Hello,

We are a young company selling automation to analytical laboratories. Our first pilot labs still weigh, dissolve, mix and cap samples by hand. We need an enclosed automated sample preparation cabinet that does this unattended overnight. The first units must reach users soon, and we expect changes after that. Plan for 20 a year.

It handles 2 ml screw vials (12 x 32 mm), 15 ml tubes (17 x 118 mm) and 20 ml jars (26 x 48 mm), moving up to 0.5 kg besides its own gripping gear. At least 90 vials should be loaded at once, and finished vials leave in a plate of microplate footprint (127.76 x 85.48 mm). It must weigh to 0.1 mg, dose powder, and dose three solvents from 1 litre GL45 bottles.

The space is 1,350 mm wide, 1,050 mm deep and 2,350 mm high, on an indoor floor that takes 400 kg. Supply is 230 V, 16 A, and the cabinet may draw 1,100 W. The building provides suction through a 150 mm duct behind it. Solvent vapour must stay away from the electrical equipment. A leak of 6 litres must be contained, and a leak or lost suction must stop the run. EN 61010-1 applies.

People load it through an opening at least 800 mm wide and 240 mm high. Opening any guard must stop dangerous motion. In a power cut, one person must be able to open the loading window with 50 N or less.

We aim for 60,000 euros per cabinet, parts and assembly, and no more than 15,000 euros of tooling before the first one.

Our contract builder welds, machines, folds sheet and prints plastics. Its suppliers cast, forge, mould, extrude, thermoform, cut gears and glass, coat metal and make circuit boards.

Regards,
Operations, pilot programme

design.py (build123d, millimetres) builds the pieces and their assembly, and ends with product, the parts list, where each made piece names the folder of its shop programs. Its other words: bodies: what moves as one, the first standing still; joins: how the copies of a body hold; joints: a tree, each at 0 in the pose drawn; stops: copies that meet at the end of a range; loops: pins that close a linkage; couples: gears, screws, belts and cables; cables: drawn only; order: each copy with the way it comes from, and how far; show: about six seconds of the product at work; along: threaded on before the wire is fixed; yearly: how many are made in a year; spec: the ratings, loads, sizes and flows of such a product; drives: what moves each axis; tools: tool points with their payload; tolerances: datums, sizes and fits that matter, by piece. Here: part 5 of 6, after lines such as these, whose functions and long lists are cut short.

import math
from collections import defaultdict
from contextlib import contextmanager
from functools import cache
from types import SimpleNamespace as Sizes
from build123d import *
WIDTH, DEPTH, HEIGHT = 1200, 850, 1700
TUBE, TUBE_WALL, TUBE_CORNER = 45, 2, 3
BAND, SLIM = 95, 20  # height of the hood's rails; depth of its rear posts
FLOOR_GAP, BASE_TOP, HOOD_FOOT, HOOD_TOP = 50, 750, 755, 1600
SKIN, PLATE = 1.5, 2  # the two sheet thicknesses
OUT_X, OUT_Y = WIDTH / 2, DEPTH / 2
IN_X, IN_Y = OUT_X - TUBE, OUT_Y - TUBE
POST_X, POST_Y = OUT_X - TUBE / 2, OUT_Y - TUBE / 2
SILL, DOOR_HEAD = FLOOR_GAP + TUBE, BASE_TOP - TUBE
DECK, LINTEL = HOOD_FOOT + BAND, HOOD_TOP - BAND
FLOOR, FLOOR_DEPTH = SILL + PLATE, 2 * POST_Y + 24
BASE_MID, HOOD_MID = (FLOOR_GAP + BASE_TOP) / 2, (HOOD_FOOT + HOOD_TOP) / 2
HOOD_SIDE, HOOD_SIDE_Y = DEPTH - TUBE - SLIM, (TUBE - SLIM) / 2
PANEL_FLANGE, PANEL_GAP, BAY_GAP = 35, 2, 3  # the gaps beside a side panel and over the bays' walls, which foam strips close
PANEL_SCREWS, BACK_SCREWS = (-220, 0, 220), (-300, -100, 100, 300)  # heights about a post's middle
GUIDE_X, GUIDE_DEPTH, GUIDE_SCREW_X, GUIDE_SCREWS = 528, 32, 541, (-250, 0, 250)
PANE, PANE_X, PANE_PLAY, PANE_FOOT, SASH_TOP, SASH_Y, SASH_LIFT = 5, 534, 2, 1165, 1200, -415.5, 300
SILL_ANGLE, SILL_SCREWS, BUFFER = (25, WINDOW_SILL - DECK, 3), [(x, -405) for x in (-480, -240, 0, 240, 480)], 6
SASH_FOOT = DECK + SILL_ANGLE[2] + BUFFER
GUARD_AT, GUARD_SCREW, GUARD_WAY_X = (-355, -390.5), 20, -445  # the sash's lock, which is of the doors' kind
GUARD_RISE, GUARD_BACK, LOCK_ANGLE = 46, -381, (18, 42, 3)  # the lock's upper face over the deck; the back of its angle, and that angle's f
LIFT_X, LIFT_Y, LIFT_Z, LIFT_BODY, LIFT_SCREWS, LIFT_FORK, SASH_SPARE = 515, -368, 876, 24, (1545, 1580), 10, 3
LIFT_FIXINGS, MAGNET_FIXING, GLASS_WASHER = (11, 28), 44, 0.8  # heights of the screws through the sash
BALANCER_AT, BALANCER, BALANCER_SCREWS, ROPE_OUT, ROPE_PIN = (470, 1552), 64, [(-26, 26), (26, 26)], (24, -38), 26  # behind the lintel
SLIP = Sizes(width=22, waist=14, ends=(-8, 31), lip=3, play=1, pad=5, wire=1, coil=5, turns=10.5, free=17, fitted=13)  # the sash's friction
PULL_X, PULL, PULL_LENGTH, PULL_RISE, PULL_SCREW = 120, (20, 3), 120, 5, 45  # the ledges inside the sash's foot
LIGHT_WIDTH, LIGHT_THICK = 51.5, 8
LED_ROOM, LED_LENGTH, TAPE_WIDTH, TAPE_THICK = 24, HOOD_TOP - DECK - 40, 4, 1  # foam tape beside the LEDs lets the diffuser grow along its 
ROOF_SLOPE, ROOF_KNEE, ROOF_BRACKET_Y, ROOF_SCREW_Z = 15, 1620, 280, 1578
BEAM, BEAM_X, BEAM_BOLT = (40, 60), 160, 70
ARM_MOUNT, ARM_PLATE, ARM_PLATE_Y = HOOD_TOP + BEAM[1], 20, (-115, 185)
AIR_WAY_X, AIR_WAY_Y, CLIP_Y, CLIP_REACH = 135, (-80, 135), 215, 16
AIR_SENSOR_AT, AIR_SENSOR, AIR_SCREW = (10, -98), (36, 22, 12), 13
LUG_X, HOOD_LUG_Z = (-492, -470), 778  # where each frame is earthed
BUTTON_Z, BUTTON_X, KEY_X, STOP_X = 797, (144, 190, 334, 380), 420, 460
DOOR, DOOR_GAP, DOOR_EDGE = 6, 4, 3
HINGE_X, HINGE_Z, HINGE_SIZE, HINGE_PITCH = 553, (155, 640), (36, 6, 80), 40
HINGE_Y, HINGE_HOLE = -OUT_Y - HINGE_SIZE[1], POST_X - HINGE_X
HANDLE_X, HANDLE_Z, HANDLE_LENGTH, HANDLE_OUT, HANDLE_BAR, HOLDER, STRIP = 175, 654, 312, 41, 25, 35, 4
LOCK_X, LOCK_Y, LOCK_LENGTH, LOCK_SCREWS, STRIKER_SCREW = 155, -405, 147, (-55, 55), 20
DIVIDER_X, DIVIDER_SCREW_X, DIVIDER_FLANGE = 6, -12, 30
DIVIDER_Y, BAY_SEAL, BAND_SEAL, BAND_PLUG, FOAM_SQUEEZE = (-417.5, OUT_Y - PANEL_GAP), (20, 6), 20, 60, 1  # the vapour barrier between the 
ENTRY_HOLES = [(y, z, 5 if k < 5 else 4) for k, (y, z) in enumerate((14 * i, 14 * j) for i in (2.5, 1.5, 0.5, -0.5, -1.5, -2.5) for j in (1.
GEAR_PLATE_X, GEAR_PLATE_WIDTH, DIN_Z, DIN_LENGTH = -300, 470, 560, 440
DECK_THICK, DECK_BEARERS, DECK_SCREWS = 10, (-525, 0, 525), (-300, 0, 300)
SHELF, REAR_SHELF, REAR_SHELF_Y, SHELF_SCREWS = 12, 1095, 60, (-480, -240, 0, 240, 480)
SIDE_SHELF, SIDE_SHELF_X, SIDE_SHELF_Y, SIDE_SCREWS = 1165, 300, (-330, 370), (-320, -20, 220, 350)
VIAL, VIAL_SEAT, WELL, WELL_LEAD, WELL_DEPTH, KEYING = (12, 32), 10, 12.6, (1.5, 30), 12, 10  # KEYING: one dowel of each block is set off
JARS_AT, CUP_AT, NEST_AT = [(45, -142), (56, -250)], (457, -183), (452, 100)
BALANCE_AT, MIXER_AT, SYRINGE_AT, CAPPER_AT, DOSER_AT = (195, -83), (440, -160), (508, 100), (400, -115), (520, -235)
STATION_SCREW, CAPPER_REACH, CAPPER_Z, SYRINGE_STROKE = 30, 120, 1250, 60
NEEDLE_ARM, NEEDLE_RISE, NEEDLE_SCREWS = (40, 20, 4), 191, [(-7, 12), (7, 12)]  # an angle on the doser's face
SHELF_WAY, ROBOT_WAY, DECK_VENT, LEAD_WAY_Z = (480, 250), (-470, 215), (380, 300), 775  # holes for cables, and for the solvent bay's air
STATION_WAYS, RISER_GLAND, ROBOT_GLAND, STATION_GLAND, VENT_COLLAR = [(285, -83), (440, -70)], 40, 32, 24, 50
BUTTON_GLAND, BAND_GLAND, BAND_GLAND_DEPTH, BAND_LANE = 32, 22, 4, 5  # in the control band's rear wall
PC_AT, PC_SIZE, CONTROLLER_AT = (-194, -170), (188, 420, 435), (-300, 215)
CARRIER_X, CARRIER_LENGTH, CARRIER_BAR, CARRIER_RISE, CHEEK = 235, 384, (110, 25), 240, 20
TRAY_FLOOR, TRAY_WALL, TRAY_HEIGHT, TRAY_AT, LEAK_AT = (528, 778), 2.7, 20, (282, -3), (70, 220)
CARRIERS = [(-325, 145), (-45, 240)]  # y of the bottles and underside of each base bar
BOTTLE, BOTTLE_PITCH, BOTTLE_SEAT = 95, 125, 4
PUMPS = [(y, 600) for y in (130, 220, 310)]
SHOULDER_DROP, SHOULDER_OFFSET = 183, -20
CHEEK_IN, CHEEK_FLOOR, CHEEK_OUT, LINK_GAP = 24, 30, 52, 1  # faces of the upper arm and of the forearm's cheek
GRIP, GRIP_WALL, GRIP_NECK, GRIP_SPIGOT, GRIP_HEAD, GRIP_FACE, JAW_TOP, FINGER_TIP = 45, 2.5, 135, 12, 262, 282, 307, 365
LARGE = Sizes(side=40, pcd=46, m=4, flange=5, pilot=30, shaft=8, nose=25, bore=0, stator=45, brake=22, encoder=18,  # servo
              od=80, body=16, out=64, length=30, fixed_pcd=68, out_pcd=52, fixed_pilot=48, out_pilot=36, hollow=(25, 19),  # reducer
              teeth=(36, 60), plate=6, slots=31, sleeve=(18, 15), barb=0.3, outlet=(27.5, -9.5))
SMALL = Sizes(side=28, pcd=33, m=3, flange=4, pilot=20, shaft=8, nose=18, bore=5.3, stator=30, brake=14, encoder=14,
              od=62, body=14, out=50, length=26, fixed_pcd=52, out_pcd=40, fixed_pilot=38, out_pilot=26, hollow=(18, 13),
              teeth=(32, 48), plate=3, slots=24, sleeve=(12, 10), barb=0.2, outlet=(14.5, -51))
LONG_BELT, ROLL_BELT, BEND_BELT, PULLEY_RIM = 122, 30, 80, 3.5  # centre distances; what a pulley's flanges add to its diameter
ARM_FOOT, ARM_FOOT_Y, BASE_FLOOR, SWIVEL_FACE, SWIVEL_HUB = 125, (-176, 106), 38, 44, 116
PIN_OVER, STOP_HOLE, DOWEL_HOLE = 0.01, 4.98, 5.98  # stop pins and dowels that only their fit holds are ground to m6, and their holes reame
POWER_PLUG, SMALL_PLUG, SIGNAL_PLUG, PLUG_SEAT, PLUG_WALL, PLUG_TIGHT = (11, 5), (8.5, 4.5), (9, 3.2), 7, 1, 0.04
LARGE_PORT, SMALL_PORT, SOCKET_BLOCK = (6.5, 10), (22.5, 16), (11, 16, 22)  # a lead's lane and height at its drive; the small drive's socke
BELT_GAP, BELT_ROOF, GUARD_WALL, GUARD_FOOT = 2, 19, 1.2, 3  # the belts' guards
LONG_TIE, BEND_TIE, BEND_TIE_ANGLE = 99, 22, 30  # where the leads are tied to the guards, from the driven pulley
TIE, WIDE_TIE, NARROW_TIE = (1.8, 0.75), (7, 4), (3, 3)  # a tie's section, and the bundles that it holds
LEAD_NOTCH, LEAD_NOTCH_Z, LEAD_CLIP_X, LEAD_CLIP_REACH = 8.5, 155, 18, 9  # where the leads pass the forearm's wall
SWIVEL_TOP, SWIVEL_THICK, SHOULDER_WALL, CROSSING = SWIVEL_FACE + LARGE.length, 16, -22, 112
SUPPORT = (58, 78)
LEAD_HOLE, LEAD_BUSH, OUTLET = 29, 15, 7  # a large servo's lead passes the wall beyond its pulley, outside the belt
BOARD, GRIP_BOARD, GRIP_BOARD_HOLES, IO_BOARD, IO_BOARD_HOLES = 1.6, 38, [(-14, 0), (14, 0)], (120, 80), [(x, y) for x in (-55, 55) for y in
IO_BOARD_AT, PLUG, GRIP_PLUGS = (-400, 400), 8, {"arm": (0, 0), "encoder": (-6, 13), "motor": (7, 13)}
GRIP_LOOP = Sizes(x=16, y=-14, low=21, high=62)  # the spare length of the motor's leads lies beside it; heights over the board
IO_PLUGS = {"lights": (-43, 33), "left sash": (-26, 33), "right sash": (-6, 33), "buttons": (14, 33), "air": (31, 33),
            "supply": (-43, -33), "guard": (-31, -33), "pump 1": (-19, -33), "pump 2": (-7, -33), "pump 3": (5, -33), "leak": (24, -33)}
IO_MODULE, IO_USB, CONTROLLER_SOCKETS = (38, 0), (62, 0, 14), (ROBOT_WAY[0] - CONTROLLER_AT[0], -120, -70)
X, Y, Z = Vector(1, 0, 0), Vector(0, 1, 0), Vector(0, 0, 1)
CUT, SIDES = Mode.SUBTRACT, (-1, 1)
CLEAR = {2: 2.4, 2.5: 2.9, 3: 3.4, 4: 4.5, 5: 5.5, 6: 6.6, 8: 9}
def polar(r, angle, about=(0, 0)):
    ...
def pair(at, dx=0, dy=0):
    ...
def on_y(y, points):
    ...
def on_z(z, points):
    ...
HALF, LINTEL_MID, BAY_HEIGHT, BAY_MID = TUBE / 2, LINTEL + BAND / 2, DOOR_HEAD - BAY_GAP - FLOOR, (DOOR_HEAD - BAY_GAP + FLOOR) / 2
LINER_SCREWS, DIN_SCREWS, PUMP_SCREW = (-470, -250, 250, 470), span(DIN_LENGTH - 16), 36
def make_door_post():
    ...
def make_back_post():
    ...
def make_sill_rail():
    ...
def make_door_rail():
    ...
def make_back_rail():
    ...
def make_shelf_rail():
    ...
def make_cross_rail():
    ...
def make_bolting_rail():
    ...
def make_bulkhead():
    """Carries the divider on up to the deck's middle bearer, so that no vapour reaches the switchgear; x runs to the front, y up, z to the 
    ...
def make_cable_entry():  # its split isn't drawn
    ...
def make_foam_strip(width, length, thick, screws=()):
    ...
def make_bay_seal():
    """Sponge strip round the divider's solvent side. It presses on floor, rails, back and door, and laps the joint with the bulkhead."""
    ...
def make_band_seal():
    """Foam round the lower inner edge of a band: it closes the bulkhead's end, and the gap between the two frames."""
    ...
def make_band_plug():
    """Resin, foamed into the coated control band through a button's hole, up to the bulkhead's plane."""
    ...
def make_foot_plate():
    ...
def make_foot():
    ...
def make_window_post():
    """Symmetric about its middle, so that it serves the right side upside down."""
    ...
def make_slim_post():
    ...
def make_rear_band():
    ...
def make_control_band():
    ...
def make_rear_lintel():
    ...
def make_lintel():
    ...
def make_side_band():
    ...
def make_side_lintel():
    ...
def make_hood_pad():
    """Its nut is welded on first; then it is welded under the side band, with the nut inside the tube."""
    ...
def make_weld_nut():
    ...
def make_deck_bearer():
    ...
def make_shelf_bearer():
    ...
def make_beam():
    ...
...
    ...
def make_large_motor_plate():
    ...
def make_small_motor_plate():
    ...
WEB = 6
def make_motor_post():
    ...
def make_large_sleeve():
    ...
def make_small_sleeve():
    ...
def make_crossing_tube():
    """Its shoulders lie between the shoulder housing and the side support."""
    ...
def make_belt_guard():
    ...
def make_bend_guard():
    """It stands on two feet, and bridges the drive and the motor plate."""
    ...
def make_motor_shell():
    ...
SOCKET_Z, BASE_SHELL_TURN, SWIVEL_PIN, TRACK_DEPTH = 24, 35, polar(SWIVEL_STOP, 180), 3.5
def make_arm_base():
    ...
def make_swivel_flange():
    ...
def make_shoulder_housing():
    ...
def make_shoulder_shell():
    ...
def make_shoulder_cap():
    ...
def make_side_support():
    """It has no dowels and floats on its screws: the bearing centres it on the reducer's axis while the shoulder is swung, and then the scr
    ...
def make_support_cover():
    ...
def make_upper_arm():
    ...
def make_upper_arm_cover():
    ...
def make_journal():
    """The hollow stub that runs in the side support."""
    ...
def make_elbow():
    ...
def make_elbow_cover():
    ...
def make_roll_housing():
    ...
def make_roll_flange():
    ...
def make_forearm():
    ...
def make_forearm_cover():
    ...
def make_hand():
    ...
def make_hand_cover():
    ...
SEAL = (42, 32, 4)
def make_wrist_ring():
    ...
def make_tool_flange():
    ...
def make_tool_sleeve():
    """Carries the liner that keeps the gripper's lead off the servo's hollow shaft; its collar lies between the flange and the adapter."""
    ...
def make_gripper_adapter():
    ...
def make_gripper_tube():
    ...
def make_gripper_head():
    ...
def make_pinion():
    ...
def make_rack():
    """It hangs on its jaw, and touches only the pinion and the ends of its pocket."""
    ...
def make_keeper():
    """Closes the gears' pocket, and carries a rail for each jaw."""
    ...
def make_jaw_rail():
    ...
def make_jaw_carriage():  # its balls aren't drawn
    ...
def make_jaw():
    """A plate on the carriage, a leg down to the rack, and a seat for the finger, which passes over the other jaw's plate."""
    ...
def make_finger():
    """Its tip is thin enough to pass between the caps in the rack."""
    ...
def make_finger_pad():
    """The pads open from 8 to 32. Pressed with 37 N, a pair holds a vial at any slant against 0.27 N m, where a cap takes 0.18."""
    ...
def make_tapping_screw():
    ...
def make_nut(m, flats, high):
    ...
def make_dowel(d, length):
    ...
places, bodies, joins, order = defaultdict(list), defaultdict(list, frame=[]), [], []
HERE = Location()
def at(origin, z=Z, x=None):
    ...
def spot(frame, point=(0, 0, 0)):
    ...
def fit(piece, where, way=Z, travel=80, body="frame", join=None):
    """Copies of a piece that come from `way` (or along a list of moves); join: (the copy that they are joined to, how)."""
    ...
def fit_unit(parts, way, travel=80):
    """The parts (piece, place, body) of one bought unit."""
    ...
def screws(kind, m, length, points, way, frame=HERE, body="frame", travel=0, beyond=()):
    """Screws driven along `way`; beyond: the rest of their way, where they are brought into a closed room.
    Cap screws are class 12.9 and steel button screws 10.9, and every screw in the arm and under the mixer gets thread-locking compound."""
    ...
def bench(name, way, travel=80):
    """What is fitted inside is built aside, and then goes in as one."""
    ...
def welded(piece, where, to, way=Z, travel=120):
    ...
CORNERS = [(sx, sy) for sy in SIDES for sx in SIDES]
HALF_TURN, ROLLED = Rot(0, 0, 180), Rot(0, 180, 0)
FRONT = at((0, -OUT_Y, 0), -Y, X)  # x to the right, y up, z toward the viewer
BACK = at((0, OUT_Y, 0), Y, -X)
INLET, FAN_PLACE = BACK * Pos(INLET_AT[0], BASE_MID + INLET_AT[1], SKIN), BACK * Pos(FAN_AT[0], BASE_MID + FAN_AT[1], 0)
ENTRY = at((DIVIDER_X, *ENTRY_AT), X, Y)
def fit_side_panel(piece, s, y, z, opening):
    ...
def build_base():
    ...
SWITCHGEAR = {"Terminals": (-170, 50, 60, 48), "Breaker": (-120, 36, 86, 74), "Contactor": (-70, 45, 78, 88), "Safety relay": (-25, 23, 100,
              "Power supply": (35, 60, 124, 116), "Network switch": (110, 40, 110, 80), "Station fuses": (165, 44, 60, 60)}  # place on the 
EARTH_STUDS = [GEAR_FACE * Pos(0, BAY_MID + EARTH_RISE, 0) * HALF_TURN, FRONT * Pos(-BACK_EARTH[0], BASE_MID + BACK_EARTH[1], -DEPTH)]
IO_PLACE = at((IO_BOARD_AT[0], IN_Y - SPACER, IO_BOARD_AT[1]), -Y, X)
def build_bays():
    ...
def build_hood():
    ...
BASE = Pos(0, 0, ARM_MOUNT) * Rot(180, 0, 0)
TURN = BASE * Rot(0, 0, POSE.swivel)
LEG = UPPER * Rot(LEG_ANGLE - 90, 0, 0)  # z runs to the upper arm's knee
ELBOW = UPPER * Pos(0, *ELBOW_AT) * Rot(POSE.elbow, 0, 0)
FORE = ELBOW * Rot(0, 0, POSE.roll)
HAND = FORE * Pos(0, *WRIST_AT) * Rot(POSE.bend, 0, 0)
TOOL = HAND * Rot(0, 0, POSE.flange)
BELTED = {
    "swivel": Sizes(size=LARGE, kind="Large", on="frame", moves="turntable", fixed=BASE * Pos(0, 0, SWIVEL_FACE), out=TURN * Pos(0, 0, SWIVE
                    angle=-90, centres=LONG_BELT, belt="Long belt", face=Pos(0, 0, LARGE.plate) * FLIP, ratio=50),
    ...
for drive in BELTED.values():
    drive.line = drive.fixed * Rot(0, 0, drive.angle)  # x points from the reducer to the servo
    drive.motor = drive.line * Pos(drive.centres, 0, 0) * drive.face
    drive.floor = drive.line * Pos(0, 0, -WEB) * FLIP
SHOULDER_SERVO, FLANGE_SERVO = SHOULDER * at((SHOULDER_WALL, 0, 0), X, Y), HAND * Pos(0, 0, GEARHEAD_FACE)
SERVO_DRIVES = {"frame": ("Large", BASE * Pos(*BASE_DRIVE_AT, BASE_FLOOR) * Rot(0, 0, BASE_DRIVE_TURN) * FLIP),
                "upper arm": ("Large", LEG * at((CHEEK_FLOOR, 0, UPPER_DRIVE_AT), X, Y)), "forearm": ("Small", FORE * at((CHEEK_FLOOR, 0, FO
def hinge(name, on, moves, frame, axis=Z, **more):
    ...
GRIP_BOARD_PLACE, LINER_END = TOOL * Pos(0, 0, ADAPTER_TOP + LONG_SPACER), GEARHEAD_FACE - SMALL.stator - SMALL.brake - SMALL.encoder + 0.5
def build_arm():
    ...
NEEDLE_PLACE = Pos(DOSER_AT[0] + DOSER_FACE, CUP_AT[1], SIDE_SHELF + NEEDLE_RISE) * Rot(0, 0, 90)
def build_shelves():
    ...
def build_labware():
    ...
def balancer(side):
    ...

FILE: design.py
def rope_pin(side, out=0):
    return Vector(side * (LIFT_X - LIFT_BODY / 2 - out), SASH_Y + PANE + ROPE_PIN, LIFT_Z + LIFT_FORK / 2)


def build_skin():
    for s in SIDES:
        fit_side_panel("Vent panel", s, HOOD_SIDE_Y, HOOD_MID, HOOD_SIDE)
        for y, way in ((-IN_Y + PANEL_GAP + SKIN, -Y), (OUT_Y - SLIM - PANEL_GAP - SKIN, Y)):
            screws("Button", 5, 16, [(s * POST_X, y, HOOD_MID + z) for z in PANEL_SCREWS], way, beyond=[-s * X * 90, way * 200])
        lift = Pos(s * LIFT_X, LIFT_Y, LIFT_Z)
        with bench(f"sash drive {s}", Z, 800):
            rod, cross = "left rod" if s < 0 else "right rod", lift * at((0, LIFT_ROD / 2, LIFT_FORK / 2), Y)
            fit_unit([("Sash actuator", lift, "frame"), ("Actuator rod", lift, rod)], Z)
            fit("Slip block", lift, -Z, 30, "sash")
            fit("Shim", lift * Pos(0, 0, ROD_END - BAY_GAP), -Z, 20, rod)
            screws("Button", 5, 12, [(0, 0, ROD_END - BAY_GAP)], Z, lift, rod)
            fit("Slip pad", cross, Y, 30, "sash")
            fit("Slip spring", cross * Pos(0, 0, SLIP.pad), Y, 30, "sash")
            screws("Set", 8, 8, [(0, 0, SLIP.pad + SLIP.fitted + 8)], -Z, cross, "sash")  # set flush; its DIN 267-28 locking patch isn't drawn
        screws("Cap", 5, 35, [(0, LIFT_BODY / 2, z - LIFT_Z) for z in LIFT_SCREWS], -Y, lift)
    fit("Lock angle", Pos(GUARD_AT[0], GUARD_BACK, DECK), -Y)
    screws("Button", 4, 12, on_z(DECK + LOCK_ANGLE[2], pair(GUARD_AT, GUARD_SCREW)), -Z, beyond=[-Y * 100])
    fit("Door lock", lock := at((GUARD_AT[0], GUARD_BACK - LOCK_ANGLE[2], DECK + GUARD_RISE), Y, X), -Y)  # the sash's, with its face up
    screws("Cap", 5, 25, [(x, 12, -15) for x in LOCK_SCREWS], Z, lock)
    fit("Nut M5", [lock * Pos(x, 12, LOCK_ANGLE[2]) for x in LOCK_SCREWS], [Y * 12, Z * 60, -Y * 200])
    with bench("window", -Y):
        fit("Sash", at((0, SASH_Y + PANE, SASH_FOOT), -Y, X), body="sash")
        fit("Lift block", [Pos(s * LIFT_X, SASH_Y + PANE, LIFT_Z) for s in SIDES], Y, body="sash")
        fit("Sash magnet", Pos(GUARD_AT[0], SASH_Y + PANE, SASH_FOOT), Y, body="sash")
        fit("Glass washer", [at(p, -Y) for p in on_y(SASH_Y, SASH_FIXINGS + PULL_FIXINGS)], -Y, 10, "sash")
        screws("Button", 4, 12, on_y(SASH_Y - GLASS_WASHER, SASH_FIXINGS), Y, body="sash")
        screws("Button", 4, 16, on_y(SASH_Y - GLASS_WASHER, PULL_FIXINGS), Y, body="sash")
        fit("Sash pull", [Pos(s * PULL_X, SASH_Y + PANE, SASH_FOOT + PULL_RISE + PULL[0]) * ROLLED for s in SIDES], Y, body="sash")
        fit("Nut M4", [at(p, Y) for p in on_y(SASH_Y + PANE + PULL[1], PULL_FIXINGS)], Y, 30, "sash")
        for s, piece in zip(SIDES, ("Left guide", "Right guide")):
            fit("Shoulder screw", at(rope_pin(s), -s * X), -s * X, 12, "sash")
            fit(piece, Pos(s * IN_X, -OUT_Y, HOOD_MID), s * X, 20)
    for s in SIDES:
        screws("Cap", 5, 35, [(s * (GUIDE_X + 6), -POST_Y, HOOD_MID + z) for z in GUIDE_SCREWS], s * X, beyond=[-s * X * 40, Y * 50, Z * 900])
        fit("Sash balancer", balancer(s), Z, 120)
        screws("Cap", 5, 35, [(s * BALANCER_AT[0] + x, LIFT_Y + LIFT_BODY / 2, BALANCER_AT[1] + z) for x, z in BALANCER_SCREWS], -Y)
    with bench("sill", -Y):
        fit("Sill angle", Pos(0, -OUT_Y, DECK))
        fit("Sash buffer", Pos(0, SASH_Y + PANE / 2, SASH_FOOT - BUFFER), join=("Sill angle-1", "glue"))
    screws("Button", 4, 12, on_z(DECK + SILL_ANGLE[2], SILL_SCREWS), -Z, travel=400, beyond=[-Y * 100])
    with bench("fascia", -Y):
        fit("Fascia", FRONT * Pos(0, DECK, 0), -Y)
        fit("Fixed pane", FRONT * Pos(0, PANE_FOOT, -PANE), Y, join=("Fascia-1", "glue"))
    screws("Button", 4, 10, on_z(SKIN, FASCIA_SCREWS), -Z, FRONT)
    middle = sum(LINER_SCREWS[2:]) / 2
    fit("Liner", [Pos(s * middle, 0, HOOD_TOP) for s in SIDES])
    screws("Button", 5, 12, [(x, s * POST_Y, HOOD_TOP + SKIN) for x in LINER_SCREWS for s in SIDES], -Z)
    fit("Robot gland", Pos(*ROBOT_WAY, HOOD_TOP + SKIN), Z, 20, join=("Liner-1", "press"))
    with bench("roof", Z, 150):
        roof = fit("Roof", Pos(0, 0, HEIGHT))
        welded("Roof bracket", [Pos(sx * IN_X, HOOD_SIDE_Y + sy * ROOF_BRACKET_Y, HEIGHT - SKIN) * Rot(0, 0, 90 + 90 * sx) for sx, sy in CORNERS], roof, -Z)
        welded("Spigot", Pos(0, 0, HEIGHT), roof)
    for s in SIDES:
        screws("Button", 5, 12, [(s * (IN_X - PLATE), HOOD_SIDE_Y + sy * ROOF_BRACKET_Y, ROOF_SCREW_Z) for sy in SIDES], s * X, beyond=[-s * X * 60, -Z * 120, Y * 800])
    fit("Duct", Pos(0, 0, HEIGHT))
    for x, y, z in DUCT_SCREWS:
        fit("Tapping screw", at((x, y, HEIGHT + z), (x, y, 0)), Vector(x, y).normalized(), 15)
    fit("Hood back", BACK * Pos(0, HOOD_MID, 0), Y)
    with bench("base back", Y):
        fit("Base back", BACK * Pos(0, BASE_MID, 0), Y)
        fit("Earth stud", EARTH_STUDS[1], -Y, join=("Base back-1", "press"))
        fit("Mains inlet", INLET, Y)
        screws("Button", 4, 12, on_z(4, pair((0, 0), INLET_SCREW)), -Z, INLET)
        fit("Nut M4", [INLET * Pos(x, y, -SKIN - 3.2) for x, y in pair((0, 0), INLET_SCREW)], -Y, 50)
        fit("Fan", FAN_PLACE, -Y)
        screws("Button", 4, 35, on_z(SKIN, FAN_SCREWS), -Z, FAN_PLACE)
        fit("Nut M4", [FAN_PLACE * Pos(x, y, -FAN_THICK - 3.2) for x, y in FAN_SCREWS], -Y, 20)
    screws("Button", 5, 12, [(s * POST_X, z + dz, SKIN) for z in (BASE_MID, HOOD_MID) for s in SIDES for dz in BACK_SCREWS], -Z, BACK)
    screws("Button", 5, 16, [(-DIVIDER_SCREW_X, BASE_MID + z, SKIN) for z in PANEL_SCREWS], -Z, BACK)
    for k, s in enumerate(SIDES):
        light, post = FRONT * Pos(s * (OUT_X - LIGHT_WIDTH / 2), (DECK + HOOD_TOP) / 2, 0), f"Window post-{k + 1}"
        fit("LED strip", light, -Y, join=(post, "glue"))
        tapes = fit("Diffuser tape", [light * Pos(side * (LED_ROOM + TAPE_WIDTH) / 2, 0, 0) for side in SIDES], -Y, join=(post, "glue"))
        diffuser = fit("Diffuser", light, -Y)
        joins.extend([*diffuser, tape, "glue"] for tape in tapes)


def build_doors():
    for k, (s, body) in enumerate(zip(SIDES, ("left door", "right door"))):
        turned = ROLLED if s < 0 else HERE
        with bench(body, -Y):
            fit("Door", FRONT * Pos(0, BASE_MID, -DOOR / 2) * turned, body=body)
            fit("Striker", striker := Pos(s * LOCK_X, LOCK_Y, DOOR_HEAD), Y, body=body)
            handle = FRONT * Pos(s * HANDLE_X, HANDLE_Z, 0)
            fit("Handle strip", handle * (HALF_TURN if s < 0 else HERE), -Y, body=body)
            screws("Button", 4, 16, STRIKER_SCREWS, -Y, striker, body)
            with bench(f"{body} handle", -Y):
                fit("Handle bar", handle * at((0, 0, STRIP + HANDLE_OUT), X), body=body)
                for side in SIDES:
                    fit("Handle holder", handle * Pos(side * HOLDER_X, 0, STRIP) * Rot(0, 0, 90 + 90 * side), side * X, 30, body)
            screws("Button", 5, 20, on_z(-DOOR, pair((0, 0), HOLDER_X)), Z, handle, body)
            for z in HINGE_Z:
                pin = Pos(s * HINGE_X, HINGE_Y, z) * turned
                fit_unit([("Hinge frame leaf", pin, "frame"), ("Hinge door leaf", pin, body)], -Y)
                holes = [(s * (HINGE_X - HINGE_HOLE), z + dz * HINGE_PITCH / 2) for dz in SIDES]
                screws("Flat", 5, 20, on_y(HINGE_Y, holes), Y, body=body)
                fit("Nut M5", [at(p, Y) for p in on_y(-OUT_Y + DOOR, holes)], Y, 12, body)
        screws("Flat", 5, 16, [(s * POST_X, HINGE_Y, z + dz * HINGE_PITCH / 2) for z in HINGE_Z for dz in SIDES], Y)
        hinge(body, "frame", body, Pos(s * HINGE_X, HINGE_Y, BASE_MID), s * Z, range=[0, 180], holds_by=[f"Door lock-{k + 1}", f"Striker-{k + 1}"])


build_base()
build_hood()
build_bays()
build_arm()
build_shelves()
build_labware()
build_skin()
build_doors()

# ---------------------------------------------------------------- cables and tubes, all
# Leads are tied to the frame and run in braided sleeving inside its tubes; those ties and the sleeving aren't drawn
cables = []
POWER, BUS, SERVO_LEAD, SIGNAL, LOW_VOLTS = [{"finish": finish, "cores": cores} for finish, cores in (
    ("black rubber", 3), ("black rubber", 8), ("orange rubber", 9), ("dark grey rubber", 6), ("dark blue rubber", 2))]
EARTH, HOSE, ROPE = {"finish": "green plastic"}, {"finish": "clear"}, {"finish": "stainless steel"}


def run(body, frame, *points):
    return [(body, spot(frame, p)) for p in points]


def cable(d, kind, corners):
    """A cable by way of (body, point) corners, each rounded to a little over three diameters."""
    ways = [(b - a).normalized() for (_, a), (_, b) in zip(corners, corners[1:])]
    through = [[*corners[0], ways[0]]]
    for (body, p), before, after in zip(corners[1:], ways, ways[1:]):
        reach = 3.2 * d * math.tan(math.radians(before.get_angle(after)) / 2)
        through += [[body, p - before * reach, before]] * (reach > 0.2) + [[body, p + after * reach, after]]
    cables.append({"d": d, **kind, "through": through + [[*corners[-1], ways[-1]]]})


def lay(d, kind, *points):
    cable(d, kind, run("frame", HERE, *points))


def jumper(d, kind, a, z, b):
    lay(d, kind, a, (*a[:2], z), (*b[:2], z), b)

def wire_arm():
    """A bus runs through the hollow axes from drive to drive, and each servo's flying lead to its drive; all pass outside the belts' guards.
    Through an axis every lead is loose PTFE wire in a sleeve, with a hand's length between its fixings: the wires slide on each other and take the twist.
    The gripper's contacts go into their housing once they are through the liner."""
    rise, roof, inlet = SHOULDER_DROP - CROSSING, BELT_ROOF + GUARD_WALL, ARM_FOOT_Y[0] + 8
    channel, length = TURN * Pos(0, 0, CROSSING) * Rot(math.degrees(math.atan2(-SHOULDER_OFFSET, rise)), 0, 0), math.hypot(SHOULDER_OFFSET, rise)
    level, lane, sockets = CHEEK_FLOOR + LARGE_PORT[1], SMALL_PORT[0], CHEEK_FLOOR + SMALL_PORT[1]
    (large_x, large_z), (small_x, small_z) = LARGE.outlet, SMALL.outlet

    def port(body, side, end, straight, y=0):
        """The first two corners of a lead that leaves a drive."""
        kind, place = SERVO_DRIVES[body]
        return run(body, place * PORTS[kind][side, end].location, (0, y, PLUG_SEAT), (0, y, PLUG_SEAT + straight))

    def to_large_servo(axis):
        return run(BELTED[axis].on, BELTED[axis].motor, (large_x, 0, LARGE.plate + WEB + LARGE_PORT[1]), (large_x, 0, large_z + OUTLET / 2))

    def to_small_servo(body, frame):
        return run(body, frame, (small_x + 10.5, 0, small_z), (small_x, 0, small_z))

    def to_elbow(d, side):
        y, z = side * (WIDE_TIE[0] - d) / 2, roof + d / 2
        return run("upper arm", BELTED["elbow"].floor, (LONG_BELT - 5, y, z), (LONG_TIE - 10, y, z), (-2, y, z + 0.7))

    def to_hand(d, side):
        frame = BELTED["bend"].floor * Pos(0, 0, roof + d / 2)
        return run("forearm", frame, *[(*polar(BEND_TIE + r, side * BEND_TIE_ANGLE), z) for r, z in ((12.5, 0.6), (3, 0), (-4, 0))], (-1, 1.6 * side, 2))

    cable(5, BUS, run("frame", BASE, (0, inlet, SOCKET_Z), (0, inlet + 9, SOCKET_Z), (37, -135, SOCKET_Z)) + port("frame", 1, 1, 8)[::-1])
    cable(5, BUS, port("frame", 1, -1, 10) + run("frame", BASE, (38, 38, 4.5), (2.3, 38, 4.5), (2.3, 0, 4.5)) + run("turntable", TURN, (2.3, 0, CROSSING))
          + run("turntable", channel, (SUPPORT[1] - 2, 0, 0), (SUPPORT[1] - 2, 0, length)) + run("upper arm", LEG, (level, 0, 0)) + port("upper arm", 1, -1, 5)[::-1])
    cable(4, BUS, port("upper arm", -1, 1, 5) + run("upper arm", LEG, (CHEEK_FLOOR + roof + 2, -2, 128)) + to_elbow(4, 1)
          + run("elbow", ELBOW, (-23, 1.5, 0), (-23, 19, 12), (-23, 19, 34), (-6, 17, 52), (0, 0, 66))
          + run("forearm", FORE, (0, 0, LEAD_NOTCH_Z - 8), (0, lane, LEAD_NOTCH_Z), (sockets, lane, LEAD_NOTCH_Z)) + port("forearm", 1, -1, 5)[:1])
    cable(4, SERVO_LEAD, port("frame", -1, 1, 32) + to_large_servo("swivel"))
    cable(4, SERVO_LEAD, port("frame", -1, -1, 6) + run("frame", BASE, (30, 28, 10), (-2.7, 28, 10), (-2.7, 0, 10))
          + run("turntable", TURN, (-2.7, 0, CROSSING - 20), (SHOULDER_WALL - 4, 0, CROSSING + 10), (SHOULDER_WALL - 4, 0, CROSSING + 34))
          + run("turntable", SHOULDER_SERVO, (large_x, -14, large_z), (large_x, -OUTLET / 2, large_z)))
    cable(4, SERVO_LEAD, port("upper arm", 1, 1, 7) + to_large_servo("elbow"))
    cable(3, SERVO_LEAD, port("upper arm", -1, -1, 12) + run("upper arm", LEG, (level, -28, 17), (level, -18, 104), (CHEEK_FLOOR + roof + 1.5, -9, 128)) + to_elbow(3, -1)
          + run("elbow", ELBOW, (-ROLL_BELT, -3.5, -0.5), (-ROLL_BELT - small_x - 10.5, -2, -6)) + to_small_servo("elbow", BELTED["roll"].motor))
    cable(3, SERVO_LEAD, port("forearm", -1, -1, 5)[:1] + run("forearm", FORE, (sockets, -lane, LEAD_NOTCH_Z), (8, -lane, LEAD_NOTCH_Z), (-12, -18, LEAD_NOTCH_Z - 10))
          + to_small_servo("forearm", BELTED["bend"].motor))
    cable(3, SERVO_LEAD, port("forearm", 1, 1, 4.7) + to_hand(3, 1) + run("hand", HAND, (-25, 1.6, 0)) + to_small_servo("hand", FLANGE_SERVO * HALF_TURN))
    cable(2.5, SIGNAL, port("forearm", *TOOL_PORT, 3.5, (PLUG_WALL + SIGNAL_PLUG[1]) / 2) + to_hand(2.5, -1)
          + run("hand", HAND, (-20, -1.6, 0), (-20, 0, 30.3), (0, 0, 30.3), (0, 0, 45)) + run("gripper", GRIP_BOARD_PLACE, (*GRIP_PLUGS["arm"], -PLUG)))
    for x, y in (GRIP_PLUGS["motor"], GRIP_PLUGS["encoder"]):
        side = math.copysign(GRIP_LOOP.x, x)
        loop = (side, y, GRIP_LOOP.high), (side, GRIP_LOOP.y, GRIP_LOOP.high), (side, GRIP_LOOP.y, GRIP_LOOP.low), (x, 4, GRIP_LOOP.low)
        cable(3, SIGNAL, run("gripper", GRIP_BOARD_PLACE, (x, y, BOARD + PLUG), (x, y, 14), (side, y, 30), *loop) + run("gripper", TOOL, (x, 4, GRIP_HEAD - GEAR_MOTOR[1])))


def terminal(piece, end, dx=0, depth=25):
    """A point on the top (end = 1) or the bottom (-1) of a unit on the rail."""
    x, _, high, _ = SWITCHGEAR[piece]
    return (GEAR_PLATE_X + x + dx, IN_Y - depth, DIN_Z + end * high / 2)


def plug(name, dx=0, out=130):
    """The first two corners of a lead that leaves the switching board."""
    x, y = IO_PLUGS[name]
    return [tuple(spot(IO_PLACE, (x + dx, y, z))) for z in (BOARD + PLUG, out)]


def wire_supply():
    inlet, way = spot(INLET, (0, 0, -38)), 490
    breaker, pc = terminal("Breaker", -1, 0, 50), PC_AT[1] + PC_SIZE[1] / 2
    robot, mains, safety = [(CONTROLLER_AT[0] + x, CONTROLLER_AT[1], FLOOR + 139) for x in CONTROLLER_SOCKETS]
    lay(8, POWER, inlet, (inlet.X, breaker[1], inlet.Z), (inlet.X, breaker[1], way), (*breaker[:2], way), breaker)
    jumper(6, POWER, terminal("Breaker", 1), 628, terminal("Terminals", 1, -20))
    jumper(6, POWER, terminal("Terminals", 1, -6), 650, terminal("Power supply", 1, -15))
    jumper(6, POWER, terminal("Terminals", -1, -4, 38), 300, mains)
    a, earth = terminal("Terminals", -1, -20), terminal("Terminals", -1, -12, 10)
    lay(6, POWER, a, (*a[:2], 480), (a[0], pc + 50, 480), (-260, pc + 50, 480), (-260, pc, 480))
    lay(3, EARTH, earth, (*earth[:2], 455), (GEAR_PLATE_X - 60, earth[1], 455), *[spot(EARTH_STUDS[0], (x, 0, 2)) for x in (30, 12)])
    lay(3, EARTH, inlet - X * 15, inlet - X * 15 - Y * 12, inlet - X * 40 - Y * 12, *[spot(EARTH_STUDS[1], (x, 0, 2)) for x in (36, 12)])
    jumper(5, LOW_VOLTS, terminal("Power supply", -1, -15, 18), 470, terminal("Terminals", -1, 20, 18))
    jumper(4, LOW_VOLTS, terminal("Terminals", 1, 12, 14), 660, terminal("Safety relay", 1, 5, 14))
    jumper(4, LOW_VOLTS, terminal("Terminals", 1, 18, 25), 612, terminal("Contactor", 1, -16, 25))
    jumper(4, LOW_VOLTS, terminal("Terminals", -1, 12, 32), 484, terminal("Network switch", -1, 0, 32))
    jumper(4, LOW_VOLTS, terminal("Terminals", 1, 4, 8), 672, terminal("Station fuses", 1, -16, 8))
    jumper(5, LOW_VOLTS, terminal("Contactor", -1, 14, 42), 476, terminal("Station fuses", -1, 0, 42))
    a, b = terminal("Contactor", -1, -12, 50), plug("guard", out=50 - SPACER)
    lay(4, LOW_VOLTS, *b, (a[0], *b[1][1:]), a)
    a, b = terminal("Safety relay", -1, 0, 62), plug("supply", out=62 - SPACER)
    lay(4, LOW_VOLTS, *b, (a[0], *b[1][1:]), a)
    a, b = spot(FAN_PLACE, (42, 46, -FAN_THICK)), terminal("Terminals", -1, 22, 26)
    lay(3, LOW_VOLTS, a, (a.X, b[1], a.Z), (a.X, b[1], 500), (*b[:2], 500), b)
    for x, z in zip(LUG_X, (BASE_TOP - HALF, HOOD_LUG_Z)):
        a = terminal("Terminals", 1, x - terminal("Terminals", 1)[0], 6)
        lay(3, EARTH, a, (*a[:2], z - 34), (x, IN_Y - 2.5, z - 20), (x, IN_Y - 2.5, z - 12))
    jumper(4, SIGNAL, terminal("Safety relay", 1, -5, 35), 625, terminal("Contactor", 1, 14, 35))
    jumper(5, SIGNAL, terminal("Safety relay", -1, 0, 35), 310, safety)
    jumper(5, SIGNAL, terminal("Network switch", -1, 10, 35), 290, (-150, CONTROLLER_AT[1], FLOOR + 125))
    a = terminal("Network switch", -1, -10, 35)
    lay(5, SIGNAL, a, (*a[:2], 420), (a[0], pc, 420))
    a = spot(IO_PLACE, IO_USB)
    lay(4, SIGNAL, a, (-230, a.Y, a.Z), (-230, pc, a.Z))
    socket, roof = spot(BASE, (0, ARM_FOOT_Y[0] - 10, SOCKET_Z)), ARM_MOUNT + 7.2
    lay(10, BUS, robot, (*ROBOT_WAY, roof), (-120, CLIP_Y, roof), (0, socket.Y + 34, socket.Z), socket)


def wire_hood():
    """These leads climb to the space under the deck, each to a level of its own; those for the right side pass the bulkhead's cable entry."""
    levels, entries = (BASE_TOP - 36 + 2.2 * k for k in range(33)), iter(ENTRY_HOLES)

    def trunk(d, start, *rest, kind=SIGNAL):
        z = next(levels)
        way = [*start, (*start[-1][:2], z)]
        if start[-1][0] < DIVIDER_X < rest[0][0]:
            _, y, level = spot(ENTRY, (*next(entries)[:2], 0))
            way, z = way + [(-100, y, z), (-25, y, level), (45, y, level)], level
        lay(d, kind, *way, *[p if len(p) == 3 else (*p, z) for p in rest])

    def button(x):
        return (x, -280), (x, -340, BUTTON_Z), (x, -OUT_Y + 40, BUTTON_Z)

    def up_post(s, lane):
        x, y = s * DECK_BEARERS[2] + lane * BAND_LANE, 2 * lane - POST_Y
        return (x, -260), (x, -340, LEAD_WAY_Z), (x, y, LEAD_WAY_Z), (s * (IN_X - 10), y, BUTTON_Z), (s * POST_X, y, BUTTON_Z)

    risers = [(SHELF_WAY[0] + x, SHELF_WAY[1] + y) for x, y, _ in RISERS]
    for k, ((lane, _, d), kind, unit) in enumerate(zip(STATION_LEADS, (SIGNAL, LOW_VOLTS), ("Network switch", "Station fuses"))):
        ports, (balance, mixer), (pump, doser, capper) = ([terminal(unit, 1, 7 * n - 14, 40)] for n in range(5)), STATION_WAYS, risers[k:6:2]
        balance, mixer, low, high, edge = (balance[0], balance[1] + lane), (mixer[0] + lane, mixer[1]), DECK + 25, SIDE_SHELF + 18 + 12 * k, IN_X + 5
        trunk(d, next(ports), balance, (*balance, low), (BALANCE_AT[0] + 57, balance[1], low), kind=kind)
        trunk(d, next(ports), mixer, (*mixer, low), (mixer[0], MIXER_AT[1] + 56, low), kind=kind)
        trunk(d, next(ports), pump, (*pump, high), (pump[0] + 8, SYRINGE_AT[1] + 105, high), (pump[0] + 8, SYRINGE_AT[1] + 85, high), kind=kind)
        trunk(d, next(ports), doser, (*doser, high), (edge, doser[1], high), (edge, -110, high), (DOSER_AT[0] + 22, -145, high), (DOSER_AT[0] + 22, DOSER_AT[1] + 70, high), kind=kind)
        trunk(d, next(ports), capper, (*capper, high + 6), (edge, capper[1], high + 6), (edge, 0, high + 6), (500, -35, CAPPER_Z + lane), (500, CAPPER_AT[1] + 44, CAPPER_Z + lane), kind=kind)
    for k, (y, z) in enumerate(PUMPS):
        trunk(4, plug(f"pump {k + 1}", out=150), (DIVIDER_X + 85, y + 25), (DIVIDER_X + 25, y, z + 75), (DIVIDER_X + 25, y, z + 28), kind=LOW_VOLTS)
    trunk(4, plug("leak", out=150), (100, LEAK_AT[1] + 45), (100, LEAK_AT[1] + 45, FLOOR + 8), (100, LEAK_AT[1], FLOOR + 8), (LEAK_AT[0] + 15, LEAK_AT[1], FLOOR + 8))
    for k, x in enumerate(BUTTON_X[:3]):
        trunk(4, plug("buttons", 4 * k - 4), *button(x))
    for k, x in enumerate((BUTTON_X[3], KEY_X, STOP_X)):
        trunk(4, [terminal("Safety relay", 1, 0, 50 + 8 * k)], *button(x))
    top = HOOD_TOP + 25
    for s, sash in zip(SIDES, ("left sash", "right sash")):
        trunk(4, [terminal("Safety relay", 1, 5 * s, 85)], (s * LOCK_X, -330), (s * LOCK_X, -330, DOOR_HEAD - 12), (s * LOCK_X, LOCK_Y + 40, DOOR_HEAD - 12))
        trunk(4, plug("lights", 2 * s), *up_post(s, -1), (s * POST_X, -POST_Y - 2, HOOD_MID), (s * POST_X, -OUT_Y, HOOD_MID), kind=LOW_VOLTS)
        x = s * (IN_X - 10)
        trunk(4, plug(sash), *up_post(s, 1), (s * POST_X, 2 - POST_Y, top), (x, LIFT_Y, top), (x, LIFT_Y, LIFT_SCREWS[0] + 18), (s * (LIFT_X + LIFT_BODY / 2), LIFT_Y, LIFT_SCREWS[0] + 18))
    (x, y), z = AIR_SENSOR_AT, ARM_MOUNT + ARM_PLATE + 6
    trunk(4, plug("air"), *up_post(1, 0), (POST_X, -POST_Y, top + 8), (300, y - 40, top + 8), (BEAM_X + 60, y - 40, z), (x, y - 40, z), (x, y - AIR_SENSOR[1] / 2, z))
    x, y, z, hole = DECK_BEARERS[0], GUARD_AT[1], DECK + GUARD_RISE - 18, GUARD_WAY_X
    trunk(4, [terminal("Safety relay", 1, 0, 75)], (x, -250), (x, -340, LEAD_WAY_Z), (x, y - 14, LEAD_WAY_Z), (hole, y, BUTTON_Z), (hole, y, z), (GUARD_AT[0] - LOCK_LENGTH / 2, y, z))

    def to_valve(start, riser, port):
        x, y, z = SYRINGE_AT[0] + port[0], SYRINGE_AT[1] + SYRINGE[1] + PORT, SIDE_SHELF + port[1]
        trunk(3.2, [start], riser, (*riser, z), (x, y + 20, z), (x, y, z), kind=HOSE)

    def fitting(row, x, port=(-12, 0, 32)):
        return (CARRIER_X + x + port[0], CARRIERS[row][0] + port[1], CARRIERS[row][1] + CARRIER_BAR[1] - BOTTLE_SEAT + CARRIER_RISE + port[2])

    # PTFE tube: front bottle -> pump -> the syringe's valve -> needle. The valve's waste port and the rinse cup drain into the last rear bottle; the other two are spares.
    for (y, z), (x, _), riser, port in zip(PUMPS, BOTTLES, risers[6:], VALVE_PORTS):
        jumper(3.2, HOSE, fitting(0, x), z + 60, (DIVIDER_X + 62, y - 12, z + 32))
        to_valve((DIVIDER_X + 62, y + 12, z + 32), riser, port)
    spent, waste, vent = (fitting(*WASTE_BOTTLE, port) for port in WASTE_PORTS.values())
    to_valve(spent, risers[9], VALVE_PORTS[-1])
    x, y, z = SYRINGE_AT[0] + SYRINGE[0], SYRINGE_AT[1] + SYRINGE[1] - PORT, SIDE_SHELF + VALVE_Z
    lay(3.2, HOSE, (x, y, z), (x, y - 30, z), (*CUP_AT, z), spot(NEEDLE_PLACE, (0, NEEDLE_REACH, NEEDLE_ARM[2] + 10)))
    x, z = IN_X - 30, SIDE_SHELF - SHELF - 12
    lay(6, HOSE, (*CUP_AT, z), (*CUP_AT, z - 30), (x, CUP_AT[1] + 40, z - 45), (x, SHELF_WAY[1] - 50, DECK + 170), (*SHELF_WAY, DECK + 140), (*SHELF_WAY, DOOR_HEAD), (*waste[:2], waste[2] + 70), waste)
    # The vent ends in the deck's collar, in the hood's draught and 330 below the rinse cup: a full bottle runs over into the spill tray, whose sensor stops the run.
    mouth = polar(VENT_COLLAR / 2 - 5.1, 180, DECK_VENT)
    lay(6, HOSE, vent, (*vent[:2], vent[2] + 35), (*mouth, DOOR_HEAD - 60), (*mouth, DECK))


def hang_sash():
    """Each balancer's steel rope ends in a swaged eye on the shoulder screw of a lift block."""
    for s in SIDES:
        cable(1.5, ROPE, run("frame", balancer(s), *on_y(0, [ROPE_OUT])) + [("sash", rope_pin(s, STRIP / 2) + Z * 3.5)])


wire_arm()
wire_supply()
wire_hood()
hang_sash()


def copies(piece, shape):
    return [place * shape for place in places[piece]]


if __name__ == "__main__":
    assembly = Compound(children=[
        *copies("Sill rail", make_sill_rail()),  # Sill rail
        *copies("Cross rail", make_cross_rail()),  # Cross rail
        *copies("Door post", make_door_post()),  # Door post
        *copies("Back post", make_back_post()),  # Back post
        *copies("Foot plate", make_foot_plate()),  # Foot plate
        *copies("Bolting rail", make_bolting_rail()),  # Bolting rail
        *copies("Door rail", make_door_rail()),  # Door rail
        *copies("Back rail", make_back_rail()),  # Back rail
        *copies("Bulkhead", make_bulkhead()),  # Bulkhead
        *copies("Cable entry", make_cable_entry()),  # Cable entry
        *copies("Rivet nut M5", make_rivet_nut(5)),  # Rivet nut M5
        *copies("Earth lug", make_earth_lug()),  # Earth lug
        *copies("Foot", make_foot()),  # Foot
        *copies("Nut M12", make_nut(12, 18, 10.8)),  # Nut M12
        *copies("Floor", make_floor()),  # Floor
        *copies("Divider", make_divider()),  # Divider
        *copies("Divider seal", make_foam_strip(DIVIDER_FLANGE, 2 * POST_Y + 22, BAY_GAP, pair((DIVIDER_SCREW_X - DIVIDER_X + DIVIDER_FLANGE / 2, 0), 0, POST_Y))),  # Divider seal
        *copies("Bay seal", make_bay_seal()),  # Bay seal
        *copies("Rivet nut M4", make_rivet_nut(4)),  # Rivet nut M4
        *copies("Dosing pump", make_pump()),  # Dosing pump
        *copies("Gear plate", make_gear_plate()),  # Gear plate
        *copies("Rivet nut M3", make_rivet_nut(3)),  # Rivet nut M3
        *copies("DIN rail", make_din_rail()),  # DIN rail
        *copies("Terminals", make_din_unit(*SWITCHGEAR["Terminals"][1:])),  # Terminals
        *copies("Breaker", make_din_unit(*SWITCHGEAR["Breaker"][1:])),  # Breaker
        *copies("Contactor", make_din_unit(*SWITCHGEAR["Contactor"][1:])),  # Contactor
        *copies("Safety relay", make_din_unit(*SWITCHGEAR["Safety relay"][1:])),  # Safety relay
        *copies("Power supply", make_din_unit(*SWITCHGEAR["Power supply"][1:])),  # Power supply
        *copies("Network switch", make_din_unit(*SWITCHGEAR["Network switch"][1:])),  # Network switch
        *copies("Station fuses", make_din_unit(*SWITCHGEAR["Station fuses"][1:])),  # Station fuses
        *copies("Earth stud", make_earth_stud()),  # Earth stud
        *copies("Spacer", make_spacer(SPACER)),  # Spacer
        *copies("Switching board", make_switching_board()),  # Switching board
        *copies("Base panel", make_base_panel()),  # Base panel
        *copies("Panel seal", make_foam_strip(24, 590, PANEL_GAP, [(0, y) for y in PANEL_SCREWS])),  # Panel seal
        *copies("Shim", make_ring(15, CLEAR[5], BAY_GAP)),  # Shim
        *copies("Door lock", make_door_lock()),  # Door lock
        *copies("Control band", make_control_band()),  # Control band
        *copies("Deck bearer", make_deck_bearer()),  # Deck bearer
        *copies("Rear band", make_rear_band()),  # Rear band
        *copies("Window post", make_window_post()),  # Window post
        *copies("Slim post", make_slim_post()),  # Slim post
        *copies("Shelf rail", make_shelf_rail()),  # Shelf rail
        *copies("Shelf bearer", make_shelf_bearer()),  # Shelf bearer
        *copies("Side band", make_side_band()),  # Side band
        *copies("Hood pad", make_hood_pad()),  # Hood pad
        *copies("Side lintel", make_side_lintel()),  # Side lintel
        *copies("Lintel", make_lintel()),  # Lintel
        *copies("Rear lintel", make_rear_lintel()),  # Rear lintel
        *copies("Beam", make_beam()),  # Beam
        *copies("Bulkhead seal", make_foam_strip(BAND_SEAL, 2 * IN_Y, BAY_GAP + FOAM_SQUEEZE)),  # Bulkhead seal
        *copies("Weld nut M8", make_weld_nut()),  # Weld nut M8
        *copies("Cable bush 9x6", make_bush(9, 6)),  # Cable bush 9x6
        *copies("Band seal", make_band_seal()),  # Band seal
        *copies("Band plug", make_band_plug()),  # Band plug
        *copies("Band gland", make_gland(BAND_GLAND, BAND_LEADS, BAND_GLAND_DEPTH, TUBE_WALL)),  # Band gland
        *copies("Button gland", make_gland(BUTTON_GLAND, BUTTON_LEAD, BAND_GLAND_DEPTH, TUBE_WALL)),  # Button gland
        *copies("Push button", make_button("push")),  # Push button
        *copies("Key switch", make_button("key")),  # Key switch
        *copies("Stop button", make_button("stop")),  # Stop button
        *copies("Stop collar", make_stop_collar()),  # Stop collar
        *copies("Ring nut", make_ring_nut()),  # Ring nut
        *copies("Deck", make_deck()),  # Deck
        *copies("Deck seal", make_deck_seal()),  # Deck seal
        *copies("Station gland", make_gland(STATION_GLAND, STATION_LEADS)),  # Station gland
        *copies("Riser gland", make_gland(RISER_GLAND, RISERS)),  # Riser gland
        *copies("Robot gland", make_gland(ROBOT_GLAND, ROBOT_LEAD)),  # Robot gland
        *copies("Vent collar", make_vent_collar()),  # Vent collar
        *copies("Dowel", make_dowel(6, 18)),  # Dowel
        *copies("Dowel 3x8", make_dowel(3, 8)),  # Dowel 3x8
        *copies("Dowel 5x10", make_dowel(5 + PIN_OVER, 10)),  # Dowel 5x10
        *copies("Dowel 6x10", make_dowel(6, 10)),  # Dowel 6x10
        *copies("Dowel 6x28", make_dowel(6 + PIN_OVER, 28)),  # Dowel 6x28
        *copies("Balance", make_balance()),  # Balance
        *copies("Mixer", make_mixer()),  # Mixer
        *copies("Mixer crank", make_mixer_crank()),  # Mixer crank
        *copies("Mixer cup", make_mixer_cup()),  # Mixer cup
        *copies("Plate nest", make_plate_nest()),  # Plate nest
        *copies("Vial stand", make_vial_stand()),  # Vial stand
        *copies("Jar nest", make_jar_nest()),  # Jar nest
        *copies("Robot controller", make_controller()),  # Robot controller
        *copies("PC", make_pc()),  # PC
        *copies("Spill tray", make_spill_tray()),  # Spill tray
        *copies("Leak sensor", make_small_unit(30, 20, 10)),  # Leak sensor
        *copies("Carrier cheek", make_carrier_cheek()),  # Carrier cheek
        *copies("Base bar", make_base_bar()),  # Base bar
        *copies("Carrier back", make_carrier_back()),  # Carrier back
        *copies("Bottle", make_bottle()),  # Bottle
        *copies("Bottle cap", make_bottle_cap()),  # Bottle cap
        *copies("Waste cap", make_waste_cap()),  # Waste cap
        *copies("Neck bar", make_neck_bar()),  # Neck bar
        *copies("Shoulder screw", make_shoulder_screw()),  # Shoulder screw
        *copies("Large spline", make_spline(LARGE)),  # Large spline
        *copies("Large flexspline", make_flexspline(LARGE)),  # Large flexspline
        *copies("Large wave generator", make_wave_generator(LARGE)),  # Large wave generator

        *copies("Large driven pulley", make_pulley(LARGE.teeth[1], LARGE.hollow[0])),  # Large driven pulley
        *copies("Swivel flange", make_swivel_flange()),  # Swivel flange
        *copies("Large sleeve", make_large_sleeve()),  # Large sleeve
        *copies("Shoulder housing", make_shoulder_housing()),  # Shoulder housing
        *copies("Arm base", make_arm_base()),  # Arm base
        *copies("Large motor plate", make_large_motor_plate()),  # Large motor plate
        *copies("Large servo", make_servo(LARGE)),  # Large servo
        *copies("Large rotor", make_rotor(LARGE)),  # Large rotor
        *copies("Large brake", make_brake(LARGE)),  # Large brake
        *copies("Large encoder", make_encoder(LARGE)),  # Large encoder
        *copies("Large driver pulley", make_pulley(LARGE.teeth[0], LARGE.shaft)),  # Large driver pulley
        *copies("Long belt", make_belt(LARGE, LONG_BELT)),  # Long belt
        *copies("Motor shell", make_motor_shell()),  # Motor shell
        *copies("Large drive", make_large_drive()),  # Large drive
        *copies("Cable bush 15x6", make_bush(LEAD_BUSH, WEB)),  # Cable bush 15x6
        *copies("Belt guard", make_belt_guard()),  # Belt guard
        *copies("Power plug", make_plug("Power plug")),  # Power plug
        *copies("Small power plug", make_plug("Small power plug")),  # Small power plug
        *copies("Signal plug", make_plug("Signal plug")),  # Signal plug
        *copies("Cable tie", make_cable_tie(WIDE_TIE)),  # Cable tie
        *copies("Arm socket", make_arm_socket()),  # Arm socket
        *copies("Shoulder spline", make_spline(LARGE)),  # Shoulder spline
        *copies("Shoulder flexspline", make_flexspline(LARGE)),  # Shoulder flexspline
        *copies("Shoulder wave hub", make_wave_hub(SHOULDER_HUB)),  # Shoulder wave hub
        *copies("Shoulder shell", make_shoulder_shell()),  # Shoulder shell
        *copies("Shoulder cap", make_shoulder_cap()),  # Shoulder cap
        *copies("Tapping screw", make_tapping_screw()),  # Tapping screw
        *copies("Upper arm", make_upper_arm()),  # Upper arm
        *copies("Journal", make_journal()),  # Journal
        *copies("Upper arm cover", make_upper_arm_cover()),  # Upper arm cover
        *copies("Bearing inner ring", make_ring(23.8, 20, 7)),  # Bearing inner ring
        *copies("Bearing outer ring", make_ring(32, 24.2, 7)),  # Bearing outer ring
        *copies("Cable bush 15x13", make_bush(15, 13)),  # Cable bush 15x13
        *copies("Crossing tube", make_crossing_tube()),  # Crossing tube
        *copies("Side support", make_side_support()),  # Side support
        *copies("Support cover", make_support_cover()),  # Support cover
        *copies("Elbow", make_elbow()),  # Elbow
        *copies("Roll housing", make_roll_housing()),  # Roll housing
        *copies("Small spline", make_spline(SMALL)),  # Small spline
        *copies("Small flexspline", make_flexspline(SMALL)),  # Small flexspline
        *copies("Small wave generator", make_wave_generator(SMALL)),  # Small wave generator
        *copies("Small driven pulley", make_pulley(SMALL.teeth[1], SMALL.hollow[0])),  # Small driven pulley
        *copies("Motor post", make_motor_post()),  # Motor post
        *copies("Small motor plate", make_small_motor_plate()),  # Small motor plate
        *copies("Small servo", make_servo(SMALL)),  # Small servo
        *copies("Small rotor", make_rotor(SMALL)),  # Small rotor
        *copies("Small brake", make_brake(SMALL)),  # Small brake
        *copies("Small encoder", make_encoder(SMALL)),  # Small encoder
        *copies("Small driver pulley", make_pulley(SMALL.teeth[0], SMALL.shaft)),  # Small driver pulley
        *copies("Roll belt", make_belt(SMALL, ROLL_BELT)),  # Roll belt
        *copies("Elbow cover", make_elbow_cover()),  # Elbow cover
        *copies("Roll flange", make_roll_flange()),  # Roll flange
        *copies("Small sleeve", make_small_sleeve()),  # Small sleeve
        *copies("Forearm", make_forearm()),  # Forearm
        *copies("Small drive", make_small_drive()),  # Small drive
        *copies("Bend belt", make_belt(SMALL, BEND_BELT)),  # Bend belt
        *copies("Bend guard", make_bend_guard()),  # Bend guard
        *copies("Short cable tie", make_cable_tie(NARROW_TIE)),  # Short cable tie
        *copies("Lead clip", make_lead_clip()),  # Lead clip
        *copies("Forearm cover", make_forearm_cover()),  # Forearm cover
        *copies("Hand", make_hand()),  # Hand
        *copies("Gearhead", make_gearhead()),  # Gearhead
        *copies("Gearhead output", make_gearhead_output()),  # Gearhead output
        *copies("Gearhead wave hub", make_wave_hub(GEARHEAD_HUB)),  # Gearhead wave hub
        *copies("Wrist ring", make_wrist_ring()),  # Wrist ring
        *copies("Lip seal", make_ring(*SEAL)),  # Lip seal
        *copies("Hand cover", make_hand_cover()),  # Hand cover
        *copies("Tool flange", make_tool_flange()),  # Tool flange
        *copies("Tool sleeve", make_tool_sleeve()),  # Tool sleeve
        *copies("Rotor liner", make_ring(*ROTOR_LINER)),  # Rotor liner
        *copies("Gripper adapter", make_gripper_adapter()),  # Gripper adapter
        *copies("Long spacer", make_spacer(LONG_SPACER)),  # Long spacer
        *copies("Gripper board", make_gripper_board()),  # Gripper board
        *copies("Gripper tube", make_gripper_tube()),  # Gripper tube
        *copies("Gripper head", make_gripper_head()),  # Gripper head
        *copies("Gear motor", make_gear_motor()),  # Gear motor
        *copies("Gear motor shaft", make_gear_motor_shaft()),  # Gear motor shaft
        *copies("Pinion", make_pinion()),  # Pinion
        *copies("Rack", make_rack()),  # Rack
        *copies("Keeper", make_keeper()),  # Keeper
        *copies("Jaw rail", make_jaw_rail()),  # Jaw rail
        *copies("Jaw carriage", make_jaw_carriage()),  # Jaw carriage
        *copies("Jaw", make_jaw()),  # Jaw
        *copies("Finger", make_finger()),  # Finger
        *copies("Finger pad", make_finger_pad()),  # Finger pad
        *copies("Arm plate", make_arm_plate()),  # Arm plate
        *copies("Hatch", make_hatch()),  # Hatch
        *copies("Air sensor", make_air_sensor()),  # Air sensor
        *copies("Cable clip", make_cable_clip()),  # Cable clip
        *copies("Rear shelf", make_rear_shelf()),  # Rear shelf
        *copies("Cable bush 40x10", make_bush(RISER_GLAND, 10)),  # Cable bush 40x10
        *copies("Pillar", make_pillar()),  # Pillar
        *copies("Side shelf", make_side_shelf()),  # Side shelf
        *copies("Syringe pump", make_syringe_pump()),  # Syringe pump
        *copies("Plunger", make_plunger()),  # Plunger
        *copies("Needle arm", make_needle_arm()),  # Needle arm
        *copies("Needle", make_needle()),  # Needle
        *copies("Powder doser", make_doser()),  # Powder doser
        *copies("Capper column", make_capper_column()),  # Capper column
        *copies("Rinse cup", make_rinse_cup()),  # Rinse cup
        *copies("Drain fitting", make_drain_fitting()),  # Drain fitting
        *copies("Drain seal", make_o_ring()),  # Drain seal
        *copies("Capper", make_capper()),  # Capper
        *copies("Capper chuck", make_capper_chuck()),  # Capper chuck
        *copies("Capper jaw", make_capper_jaw()),  # Capper jaw
        *copies("Vial rack", make_vial_rack()),  # Vial rack
        *copies("Tube block", make_tube_block()),  # Tube block
        *copies("Dark well block", make_well_block()),  # Dark well block
        *copies("Well block", make_well_block()),  # Well block
        *copies("Vial", make_vessel(*VIAL, 10, (22, 25))),  # Vial
        *copies("Vial cap", make_cap(12.5, 7, 10)),  # Vial cap
        *copies("Tube", make_vessel(17, 118, 17, (100, 105))),  # Tube
        *copies("Tube cap", make_cap(22, 10, 17)),  # Tube cap
        *copies("Jar", make_vessel(26, 48, 22, (30, 33))),  # Jar
        *copies("Jar cap", make_cap(27, 14, 22)),  # Jar cap
        *copies("Microplate", make_microplate()),  # Microplate
        *copies("Vent panel", make_vent_panel()),  # Vent panel
        *copies("Sash actuator", make_lift_body()),  # Sash actuator
        *copies("Actuator rod", make_lift_rod()),  # Actuator rod
        *copies("Slip block", make_slip_block()),  # Slip block
        *copies("Slip pad", make_slip_pad()),  # Slip pad
